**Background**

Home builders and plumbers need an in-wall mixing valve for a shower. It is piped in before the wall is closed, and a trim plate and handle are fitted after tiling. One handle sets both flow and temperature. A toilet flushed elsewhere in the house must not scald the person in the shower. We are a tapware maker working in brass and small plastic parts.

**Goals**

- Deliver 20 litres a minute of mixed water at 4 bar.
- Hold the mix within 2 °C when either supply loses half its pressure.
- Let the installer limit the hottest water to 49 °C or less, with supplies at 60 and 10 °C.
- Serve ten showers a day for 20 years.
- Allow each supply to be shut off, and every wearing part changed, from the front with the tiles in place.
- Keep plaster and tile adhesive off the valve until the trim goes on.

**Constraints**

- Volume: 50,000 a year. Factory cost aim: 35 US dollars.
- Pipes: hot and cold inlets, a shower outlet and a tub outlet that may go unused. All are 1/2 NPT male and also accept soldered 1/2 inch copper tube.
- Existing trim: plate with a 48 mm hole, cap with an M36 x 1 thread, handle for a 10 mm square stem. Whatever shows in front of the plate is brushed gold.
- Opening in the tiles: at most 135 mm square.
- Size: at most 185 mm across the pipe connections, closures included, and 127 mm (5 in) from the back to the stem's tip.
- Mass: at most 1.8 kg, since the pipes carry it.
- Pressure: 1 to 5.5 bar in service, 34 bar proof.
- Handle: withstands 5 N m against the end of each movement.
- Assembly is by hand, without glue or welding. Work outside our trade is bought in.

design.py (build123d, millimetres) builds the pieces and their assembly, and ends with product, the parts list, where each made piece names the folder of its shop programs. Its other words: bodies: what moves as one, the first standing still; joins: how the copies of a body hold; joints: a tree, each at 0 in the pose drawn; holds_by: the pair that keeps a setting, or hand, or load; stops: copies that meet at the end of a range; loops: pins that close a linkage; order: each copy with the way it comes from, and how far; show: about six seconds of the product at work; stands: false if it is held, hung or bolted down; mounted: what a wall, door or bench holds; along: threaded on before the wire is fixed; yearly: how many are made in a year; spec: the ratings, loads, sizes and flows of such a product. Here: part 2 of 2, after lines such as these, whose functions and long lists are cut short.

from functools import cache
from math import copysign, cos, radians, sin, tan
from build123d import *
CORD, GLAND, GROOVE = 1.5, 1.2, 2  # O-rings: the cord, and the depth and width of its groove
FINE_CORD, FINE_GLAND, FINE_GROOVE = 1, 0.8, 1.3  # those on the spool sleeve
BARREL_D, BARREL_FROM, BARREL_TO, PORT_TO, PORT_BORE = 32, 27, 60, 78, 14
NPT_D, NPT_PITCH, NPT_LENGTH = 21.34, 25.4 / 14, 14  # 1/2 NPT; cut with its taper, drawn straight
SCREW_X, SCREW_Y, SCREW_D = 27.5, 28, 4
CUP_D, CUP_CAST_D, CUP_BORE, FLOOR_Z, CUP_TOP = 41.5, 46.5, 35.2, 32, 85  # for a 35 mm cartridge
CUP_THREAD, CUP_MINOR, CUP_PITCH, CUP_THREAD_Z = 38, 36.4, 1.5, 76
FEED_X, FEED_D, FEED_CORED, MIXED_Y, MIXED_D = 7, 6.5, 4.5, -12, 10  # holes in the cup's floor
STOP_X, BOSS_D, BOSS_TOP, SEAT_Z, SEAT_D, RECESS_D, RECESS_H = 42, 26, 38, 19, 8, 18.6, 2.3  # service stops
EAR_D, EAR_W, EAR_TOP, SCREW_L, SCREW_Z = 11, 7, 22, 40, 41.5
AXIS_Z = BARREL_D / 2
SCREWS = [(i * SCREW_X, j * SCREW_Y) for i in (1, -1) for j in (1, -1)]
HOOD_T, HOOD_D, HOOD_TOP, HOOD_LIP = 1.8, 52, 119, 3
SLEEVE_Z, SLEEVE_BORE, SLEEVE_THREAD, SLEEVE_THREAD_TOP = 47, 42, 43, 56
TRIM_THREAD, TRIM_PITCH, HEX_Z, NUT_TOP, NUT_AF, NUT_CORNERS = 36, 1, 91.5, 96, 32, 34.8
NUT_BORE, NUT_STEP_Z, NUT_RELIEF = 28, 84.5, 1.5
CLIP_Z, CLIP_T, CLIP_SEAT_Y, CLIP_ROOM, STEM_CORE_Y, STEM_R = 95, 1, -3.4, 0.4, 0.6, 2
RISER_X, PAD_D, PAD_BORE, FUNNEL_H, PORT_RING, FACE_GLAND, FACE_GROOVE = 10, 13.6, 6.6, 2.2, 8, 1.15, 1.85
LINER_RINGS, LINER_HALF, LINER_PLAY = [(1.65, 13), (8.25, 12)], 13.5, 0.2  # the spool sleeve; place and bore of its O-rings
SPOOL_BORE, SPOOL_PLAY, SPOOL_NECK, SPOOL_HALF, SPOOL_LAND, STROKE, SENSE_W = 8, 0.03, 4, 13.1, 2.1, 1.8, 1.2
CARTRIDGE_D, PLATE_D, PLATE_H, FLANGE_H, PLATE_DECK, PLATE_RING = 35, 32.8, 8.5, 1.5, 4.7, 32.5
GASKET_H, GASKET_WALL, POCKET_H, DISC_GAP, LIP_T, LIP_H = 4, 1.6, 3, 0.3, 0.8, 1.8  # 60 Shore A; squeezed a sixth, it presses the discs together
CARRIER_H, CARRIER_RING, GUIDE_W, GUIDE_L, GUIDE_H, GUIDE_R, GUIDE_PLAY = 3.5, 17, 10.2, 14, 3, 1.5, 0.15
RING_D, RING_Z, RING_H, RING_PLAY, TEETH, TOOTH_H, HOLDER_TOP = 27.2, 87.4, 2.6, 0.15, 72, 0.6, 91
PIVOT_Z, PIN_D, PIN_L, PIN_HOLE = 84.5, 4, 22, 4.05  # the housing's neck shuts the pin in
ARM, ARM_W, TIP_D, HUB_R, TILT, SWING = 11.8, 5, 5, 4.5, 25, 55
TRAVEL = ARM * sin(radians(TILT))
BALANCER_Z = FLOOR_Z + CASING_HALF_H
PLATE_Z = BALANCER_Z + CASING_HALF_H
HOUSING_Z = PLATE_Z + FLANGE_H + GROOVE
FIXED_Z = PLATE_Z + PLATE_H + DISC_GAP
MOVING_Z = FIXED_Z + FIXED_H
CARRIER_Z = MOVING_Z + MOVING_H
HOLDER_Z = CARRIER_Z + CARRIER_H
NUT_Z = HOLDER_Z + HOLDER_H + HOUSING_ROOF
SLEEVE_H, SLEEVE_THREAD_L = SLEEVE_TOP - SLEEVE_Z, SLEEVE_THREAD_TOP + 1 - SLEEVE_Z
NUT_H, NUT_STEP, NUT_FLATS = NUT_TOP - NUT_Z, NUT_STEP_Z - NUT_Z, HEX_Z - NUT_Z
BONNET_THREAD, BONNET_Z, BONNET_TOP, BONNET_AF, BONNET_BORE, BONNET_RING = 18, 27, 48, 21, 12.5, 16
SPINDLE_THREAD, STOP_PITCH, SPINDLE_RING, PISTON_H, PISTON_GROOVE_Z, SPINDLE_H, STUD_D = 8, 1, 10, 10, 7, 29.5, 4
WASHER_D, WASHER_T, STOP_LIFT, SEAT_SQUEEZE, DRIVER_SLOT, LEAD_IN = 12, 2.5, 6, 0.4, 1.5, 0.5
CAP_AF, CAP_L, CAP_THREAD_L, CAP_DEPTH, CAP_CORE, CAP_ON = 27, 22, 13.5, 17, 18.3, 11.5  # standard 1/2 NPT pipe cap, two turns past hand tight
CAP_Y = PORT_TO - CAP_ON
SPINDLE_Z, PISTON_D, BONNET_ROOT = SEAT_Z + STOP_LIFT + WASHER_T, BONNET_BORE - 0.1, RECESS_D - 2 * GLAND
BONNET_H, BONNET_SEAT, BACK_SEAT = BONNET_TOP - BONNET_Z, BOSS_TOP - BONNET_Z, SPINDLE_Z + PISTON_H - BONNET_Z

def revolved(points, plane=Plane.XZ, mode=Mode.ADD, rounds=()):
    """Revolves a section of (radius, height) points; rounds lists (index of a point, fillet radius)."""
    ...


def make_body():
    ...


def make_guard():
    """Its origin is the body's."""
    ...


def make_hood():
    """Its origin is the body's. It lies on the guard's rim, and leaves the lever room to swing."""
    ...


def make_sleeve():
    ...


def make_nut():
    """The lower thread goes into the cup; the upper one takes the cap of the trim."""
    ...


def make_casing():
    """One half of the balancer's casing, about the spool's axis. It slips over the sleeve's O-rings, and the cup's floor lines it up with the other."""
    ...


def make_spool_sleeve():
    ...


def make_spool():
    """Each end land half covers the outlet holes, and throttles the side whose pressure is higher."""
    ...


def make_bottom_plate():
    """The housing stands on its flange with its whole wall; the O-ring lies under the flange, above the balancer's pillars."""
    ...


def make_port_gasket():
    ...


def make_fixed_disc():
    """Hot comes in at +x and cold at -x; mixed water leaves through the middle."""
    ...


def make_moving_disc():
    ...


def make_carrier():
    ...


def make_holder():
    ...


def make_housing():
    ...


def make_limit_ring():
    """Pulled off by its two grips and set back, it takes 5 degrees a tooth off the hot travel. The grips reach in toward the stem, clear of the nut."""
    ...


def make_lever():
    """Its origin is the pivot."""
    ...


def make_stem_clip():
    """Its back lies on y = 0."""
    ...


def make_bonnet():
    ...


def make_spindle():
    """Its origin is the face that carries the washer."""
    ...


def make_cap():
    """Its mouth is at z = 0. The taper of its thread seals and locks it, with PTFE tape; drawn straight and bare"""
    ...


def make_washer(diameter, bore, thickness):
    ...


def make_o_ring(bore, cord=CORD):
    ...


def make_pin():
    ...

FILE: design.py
def make_screw():
    r = SCREW_D / 2
    with BuildPart() as screw:
        revolved([(0, -SCREW_L), (r - 0.45, -SCREW_L), (r, 0.45 - SCREW_L), (r, 0), (4, 0), (4, 1.4), (2.45, 3.1), (0, 3.1)])
        with BuildSketch(Plane.XY.offset(3.1)):
            Rectangle(4.2, 1)
            Rectangle(1, 4.2)
        extrude(amount=-1.8, mode=Mode.SUBTRACT)
    return screw.part


if __name__ == "__main__":
    casing, bonnet, spindle, screw, port_ring = make_casing(), make_bonnet(), make_spindle(), make_screw(), make_o_ring(PORT_RING)
    sides, (inner_x, inner_ring), (outer_x, outer_ring) = (1, -1), *LINER_RINGS

    spool_axis = Location((0, 0, BALANCER_Z), (0, 90, 0))
    assembly = Compound(children=[
        Location() * make_body(),  # Body-1
        Location() * make_guard(),  # Plaster guard-1
        Location() * make_hood(),  # Plaster hood-1
        *[Location((x, y, SCREW_Z)) * screw for x, y in SCREWS],  # Guard screw
        Location((0, 0, SLEEVE_Z)) * make_sleeve(),  # Sleeve-1
        Location((0, 0, NUT_Z)) * make_nut(),  # Cartridge nut-1
        *[Location((0, 0, BALANCER_Z), (0, 0, turn)) * casing for turn in (0, 180)],  # Balancer casing
        spool_axis * make_spool_sleeve(),  # Spool sleeve-1
        spool_axis * make_spool(),  # Spool-1
        *[spool_axis * Location((0, 0, s * inner_x)) * make_o_ring(inner_ring, FINE_CORD) for s in sides],  # Sleeve O-ring
        *[spool_axis * Location((0, 0, s * outer_x)) * make_o_ring(outer_ring, FINE_CORD) for s in sides],  # Gallery O-ring
        *[Location((s * FEED_X, 0, FLOOR_Z + FACE_GLAND / 2)) * port_ring for s in sides],  # Port O-ring
        *[Location((s * RISER_X, 0, PLATE_Z - FACE_GLAND / 2)) * port_ring for s in sides],  # Port O-ring
        Location((0, 0, PLATE_Z)) * make_bottom_plate(),  # Bottom plate-1
        Location((0, 0, PLATE_Z + GROOVE / 2)) * make_o_ring(PLATE_RING),  # Plate O-ring-1
        Location((0, 0, PLATE_Z + PLATE_H - POCKET_H)) * make_port_gasket(),  # Port gasket-1
        Location((0, 0, FIXED_Z)) * make_fixed_disc(),  # Fixed disc-1
        Location((0, -TRAVEL / 2, MOVING_Z)) * make_moving_disc(),  # Moving disc-1
        Location((0, -TRAVEL / 2, CARRIER_Z + GLAND / 2)) * make_o_ring(CARRIER_RING),  # Carrier O-ring-1
        Location((0, -TRAVEL / 2, CARRIER_Z)) * make_carrier(),  # Disc carrier-1
        Location((0, 0, HOLDER_Z)) * make_holder(),  # Lever holder-1
        Location((0, 0, HOUSING_Z)) * make_housing(),  # Cartridge housing-1
        Location((0, 0, RING_Z)) * make_limit_ring(),  # Limit ring-1
        Location((0, 0, PIVOT_Z)) * make_lever(),  # Lever-1
        Location((-PIN_L / 2, 0, PIVOT_Z), (0, 90, 0)) * make_pin(),  # Pivot pin-1
        Location((0, CLIP_SEAT_Y, CLIP_Z)) * make_stem_clip(),  # Stem clip-1
        *[Location((s * STOP_X, 0, BONNET_Z)) * bonnet for s in sides],  # Stop bonnet
        *[Location((s * STOP_X, 0, BOSS_TOP - GROOVE / 2)) * make_o_ring(BONNET_RING) for s in sides],  # Bonnet O-ring
        *[Location((s * STOP_X, 0, SPINDLE_Z)) * spindle for s in sides],  # Stop spindle
        *[Location((s * STOP_X, 0, SPINDLE_Z + PISTON_GROOVE_Z + GROOVE / 2)) * make_o_ring(SPINDLE_RING) for s in sides],  # Spindle O-ring
        *[Location((s * STOP_X, 0, SPINDLE_Z - WASHER_T)) * make_washer(WASHER_D, STUD_D, WASHER_T) for s in sides],  # Seat washer
        Location((0, CAP_Y, AXIS_Z), (-90, 0, 0)) * make_cap(),  # Outlet cap-1
    ])


def made(name, material, finish, *threads):
    return {name: {"folder": name.lower().replace(" ", "_"), "material": material, "finish": finish, **({"threads": list(threads)} if threads else {})}}


def thread(male, d, pitch, start, end):
    return {"male": male, "d": d, "pitch": pitch, "from": start, "to": end}


def o_ring(name, bore, cord=CORD):
    return {name: {"bought": f"ORING {bore}x{cord}", "material": "rubber EPDM"}}


def put(*copies, way=(0, 0, 1), travel=60):
    return {"put": list(copies), "from": list(way), "travel": travel}


BELOW, SHUT_ANGLE = (0, 0, -1), 360 * (STOP_LIFT + SEAT_SQUEEZE) / STOP_PITCH
STOPS = (("hot stop", 1, STOP_X), ("cold stop", 2, -STOP_X))

product = {
    "name": "Shower mixing valve",
    "yearly": 50000,

    "pieces": {
        **made("Body", "brass CC754S", "brass", thread(False, CUP_THREAD, CUP_PITCH, [0, 0, CUP_TOP], [0, 0, CUP_THREAD_Z]),
               thread(True, SLEEVE_THREAD, TRIM_PITCH, [0, 0, SLEEVE_THREAD_TOP], [0, 0, SLEEVE_Z + GROOVE]),
               *[thread(True, NPT_D, NPT_PITCH, [i * PORT_TO, j * PORT_TO, AXIS_Z], [i * (PORT_TO - NPT_LENGTH), j * (PORT_TO - NPT_LENGTH), AXIS_Z])
                 for i, j in ((1, 0), (0, 1), (-1, 0), (0, -1))],
               *[thread(False, SCREW_D, 0.7, [x, y, EAR_TOP], [x, y, AXIS_Z]) for x, y in SCREWS],
               *[thread(False, BONNET_THREAD, STOP_PITCH, [x, 0, BOSS_TOP], [x, 0, BONNET_Z - 2]) for _, _, x in STOPS]),
        **made("Plaster guard", "ABS", "#868a88 plastic"),
        **made("Plaster hood", "ABS", "#868a88 plastic"),
        # the sleeve's brass is brushed and then gold coated
        **made("Sleeve", "brass C360", "brushed brass", thread(False, SLEEVE_THREAD, TRIM_PITCH, [0, 0, 0], [0, 0, SLEEVE_THREAD_L])),
        **made("Cartridge nut", "brass C360", "chrome", thread(True, CUP_THREAD, CUP_PITCH, [0, 0, 0], [0, 0, NUT_STEP]),
               thread(True, TRIM_THREAD, TRIM_PITCH, [0, 0, NUT_FLATS], [0, 0, NUT_STEP + NUT_RELIEF])),
        **made("Balancer casing", "PPS-GF40", "#c9b27c plastic"),
        **made("Spool sleeve", "stainless steel 303", "stainless steel"),
        **made("Spool", "stainless steel 303", "stainless steel"),
        **made("Bottom plate", "PPS-GF40", "#c9b27c plastic"),
        **made("Port gasket", "rubber EPDM", "black rubber"),
        **made("Disc carrier", "acetal (POM)", "white plastic"),
        **made("Lever holder", "PPS-GF40", "#c9b27c plastic"),
        **made("Cartridge housing", "PA6-GF30", "#dedcc8 plastic"),
        **made("Limit ring", "acetal (POM)", "#c0281e plastic"),
        **made("Lever", "PA6-GF30", "#dedcc8 plastic"),
        **made("Stem clip", "acetal (POM)", "#08b0dc plastic"),
        **made("Stop bonnet", "brass CW617N", "brass", thread(True, BONNET_THREAD, STOP_PITCH, [0, 0, 0], [0, 0, BONNET_SEAT - GROOVE]),
               thread(False, SPINDLE_THREAD, STOP_PITCH, [0, 0, BONNET_H], [0, 0, BACK_SEAT])),
        **made("Stop spindle", "brass CW617N", "brass", thread(True, SPINDLE_THREAD, STOP_PITCH, [0, 0, SPINDLE_H], [0, 0, PISTON_H + GROOVE])),
        "Outlet cap": {"bought": "brass hexagon pipe cap 1/2 NPT, SAE J530", "material": "brass C360", "finish": "brass", "grams": 65,
                       "threads": [thread(False, NPT_D, NPT_PITCH, [0, 0, 0], [0, 0, CAP_THREAD_L])]},
        "Fixed disc": {"bought": "lapped alumina valve disc 31 x 3.2, three ports", "material": "alumina ceramic", "finish": "white ceramic", "grams": 7},
        "Moving disc": {"bought": "lapped alumina valve disc 26 x 4.5, mixing chamber", "material": "alumina ceramic", "finish": "white ceramic", "grams": 7},

        "Seat washer": {"bought": "EPDM tap washer 12 x 4 x 2.5", "material": "rubber EPDM", "finish": "black rubber", "grams": 0.3},
        "Guard screw": {"bought": f"ISO7045 M{SCREW_D}x{SCREW_L}", "material": "stainless steel 304", "finish": "stainless steel"},
        "Pivot pin": {"bought": f"ISO2338 {PIN_D}x{PIN_L}", "material": "stainless steel 304", "finish": "stainless steel"},
        **o_ring("Sleeve O-ring", LINER_RINGS[0][1], FINE_CORD), **o_ring("Gallery O-ring", LINER_RINGS[1][1], FINE_CORD),
        **o_ring("Port O-ring", PORT_RING), **o_ring("Plate O-ring", PLATE_RING),
        **o_ring("Carrier O-ring", CARRIER_RING), **o_ring("Bonnet O-ring", BONNET_RING), **o_ring("Spindle O-ring", SPINDLE_RING),
    },
    "bodies": {
        "frame": ["Body-1"],
        "holder": ["Lever holder-1", "Limit ring-1", "Pivot pin-1"],
        "lever": ["Lever-1", "Stem clip-1"],
        "disc": ["Disc carrier-1", "Moving disc-1", "Carrier O-ring-1"],
        "spool": ["Spool-1"],
        **{name: [f"Stop spindle-{n}", f"Spindle O-ring-{n}", f"Seat washer-{n}"] for name, n, _ in STOPS},
    },
    "joins": [["Bottom plate-1", "Cartridge housing-1", "snap"], ["Stem clip-1", "Lever-1", "snap"], ["Limit ring-1", "Lever holder-1", "snap"],
              ["Plaster hood-1", "Plaster guard-1", "snap"],
              *[[f"Balancer casing-{n}", "Bottom plate-1", "snap"] for n in (1, 2)],
              *[[f"Seat washer-{n}", f"Stop spindle-{n}", "snap"] for _, n, _ in STOPS]],
    "joints": [
        # the limit ring stands on its hottest tooth; resetting it shortens the negative, hot half of this range
        {"name": "mix", "type": "hinge", "on": "frame", "moves": "holder", "at": [0, 0, PIVOT_Z], "axis": [0, 0, 1], "range": [-SWING, SWING],
         "holds_by": ["Moving disc-1", "Fixed disc-1"]},
        {"name": "lift", "type": "hinge", "on": "holder", "moves": "lever", "at": [0, 0, PIVOT_Z], "axis": [1, 0, 0], "range": [0, TILT],
         "holds_by": ["Moving disc-1", "Fixed disc-1"]},
        {"name": "slide", "type": "slide", "on": "holder", "moves": "disc", "at": [0, 0, HOLDER_Z], "axis": [0, 1, 0]},
        # the spool is also free to turn in its sleeve
        {"name": "balance", "type": "slide", "on": "frame", "moves": "spool", "at": [0, 0, BALANCER_Z], "axis": [1, 0, 0], "range": [-STROKE, STROKE], "holds_by": "load"},
        *[{"name": name, "type": "screw", "on": "frame", "moves": name, "at": [x, 0, BONNET_TOP], "axis": [0, 0, -1], "pitch": STOP_PITCH, "range": [0, SHUT_ANGLE]}
          for name, _, x in STOPS],
    ],
    "loops": [{"between": ["disc", "lever"], "type": "slot", "at": [0, 0, PIVOT_Z - ARM], "axis": [1, 0, 0], "along": [0, 0, 1]}],
    "stops": [
        {"joint": "mix", "at": -SWING, "between": ["Limit ring-1", "Cartridge housing-1"]},
        {"joint": "mix", "at": SWING, "between": ["Lever holder-1", "Cartridge housing-1"]},
        *[{"joint": "lift", "at": at, "between": ["Lever-1", "Lever holder-1"]} for at in (0, TILT)],
        {"joint": "balance", "at": STROKE, "between": ["Spool-1", "Balancer casing-1"]},
        {"joint": "balance", "at": -STROKE, "between": ["Spool-1", "Balancer casing-2"]},
        *[{"joint": name, "at": 0, "between": [f"Stop spindle-{n}", f"Stop bonnet-{n}"]} for name, n, _ in STOPS],
        *[{"joint": name, "at": SHUT_ANGLE, "between": [f"Seat washer-{n}", "Body-1"]} for name, n, _ in STOPS],
    ],
    # discs, bearings and O-rings go in greased
    "order": [
        {"put": ["Body-1"]},
        *[step for name, n, _ in STOPS for step in (
            {"group": name, "steps": [{"put": [f"Stop spindle-{n}"]}, put(f"Spindle O-ring-{n}"), put(f"Seat washer-{n}", way=BELOW), put(f"Stop bonnet-{n}"),
                                      put(f"Bonnet O-ring-{n}", way=BELOW)]},
            put(f"@{name}"))],
        {"group": "balancer", "steps": [{"put": ["Spool sleeve-1"]}, put("Spool-1", way=(1, 0, 0)),
                                        *[put(f"{name}-{n}", way=(way, 0, 0)) for name in ("Sleeve O-ring", "Gallery O-ring", "Balancer casing") for n, way in ((1, 1), (2, -1))],
                                        put("Port O-ring-1", "Port O-ring-2", way=BELOW), put("Port O-ring-3", "Port O-ring-4")]},
        {"group": "base", "steps": [{"put": ["Bottom plate-1"]}, put("Plate O-ring-1", way=BELOW), put("Port gasket-1"), put("Fixed disc-1")]},
        {"group": "cartridge", "steps": [{"put": ["Lever holder-1"]}, put("Lever-1"), put("Pivot pin-1", way=(1, 0, 0)), put("Stem clip-1", way=(0, -1, 0)),
                                         put("Cartridge housing-1"), put("Limit ring-1"), put("Disc carrier-1", way=BELOW), put("Carrier O-ring-1", way=BELOW),
                                         put("Moving disc-1", way=BELOW), put("@base", way=BELOW), put("@balancer", way=BELOW)]},
        put("@cartridge", travel=70), put("Cartridge nut-1"), put("Outlet cap-1", way=(0, 1, 0)),
        put("Sleeve-1", travel=70), put("Plaster guard-1", travel=105), put(*[f"Guard screw-{n}" for n in range(1, 5)], travel=70),
        put("Plaster hood-1", travel=75),
    ],
    "show": [{"move": {"lift": TILT}, "seconds": 1}, {"move": {"mix": -SWING, "balance": STROKE}, "seconds": 1.2}, {"move": {"mix": SWING, "balance": -STROKE}, "seconds": 1.8},
             {"move": {"mix": 0, "balance": 0}, "seconds": 1}, {"move": {"lift": 0}, "seconds": 1}],
    "stands": False,
    "mounted": ["Body-1"],
    "spec": {
        "size": [2 * PORT_TO, None, HOOD_TOP],
        "mates": [["Body-1", "1/2 NPT"]],
        "loads": [{"in": "Body-1", "bar": 34}, {"joint": "lift", "newton_metres": 5}, {"joint": "mix", "newton_metres": 5}],
        "work": [{"drive": "lift", "by": "hand", "out": "slide", "travel": 5, "newtons": 35}],
        "flows": [{"of": "water", "bar": 5.5, "in": [copysign(PORT_TO - 3, x), 0, AXIS_Z], "out": [0, 3 - PORT_TO, AXIS_Z], "open": {"lift": TILT}, "shut": shut, "bore": 4}
                  for name, _, x in STOPS for shut in ({"lift": 0}, {"lift": TILT, name: SHUT_ANGLE})],
    },
}
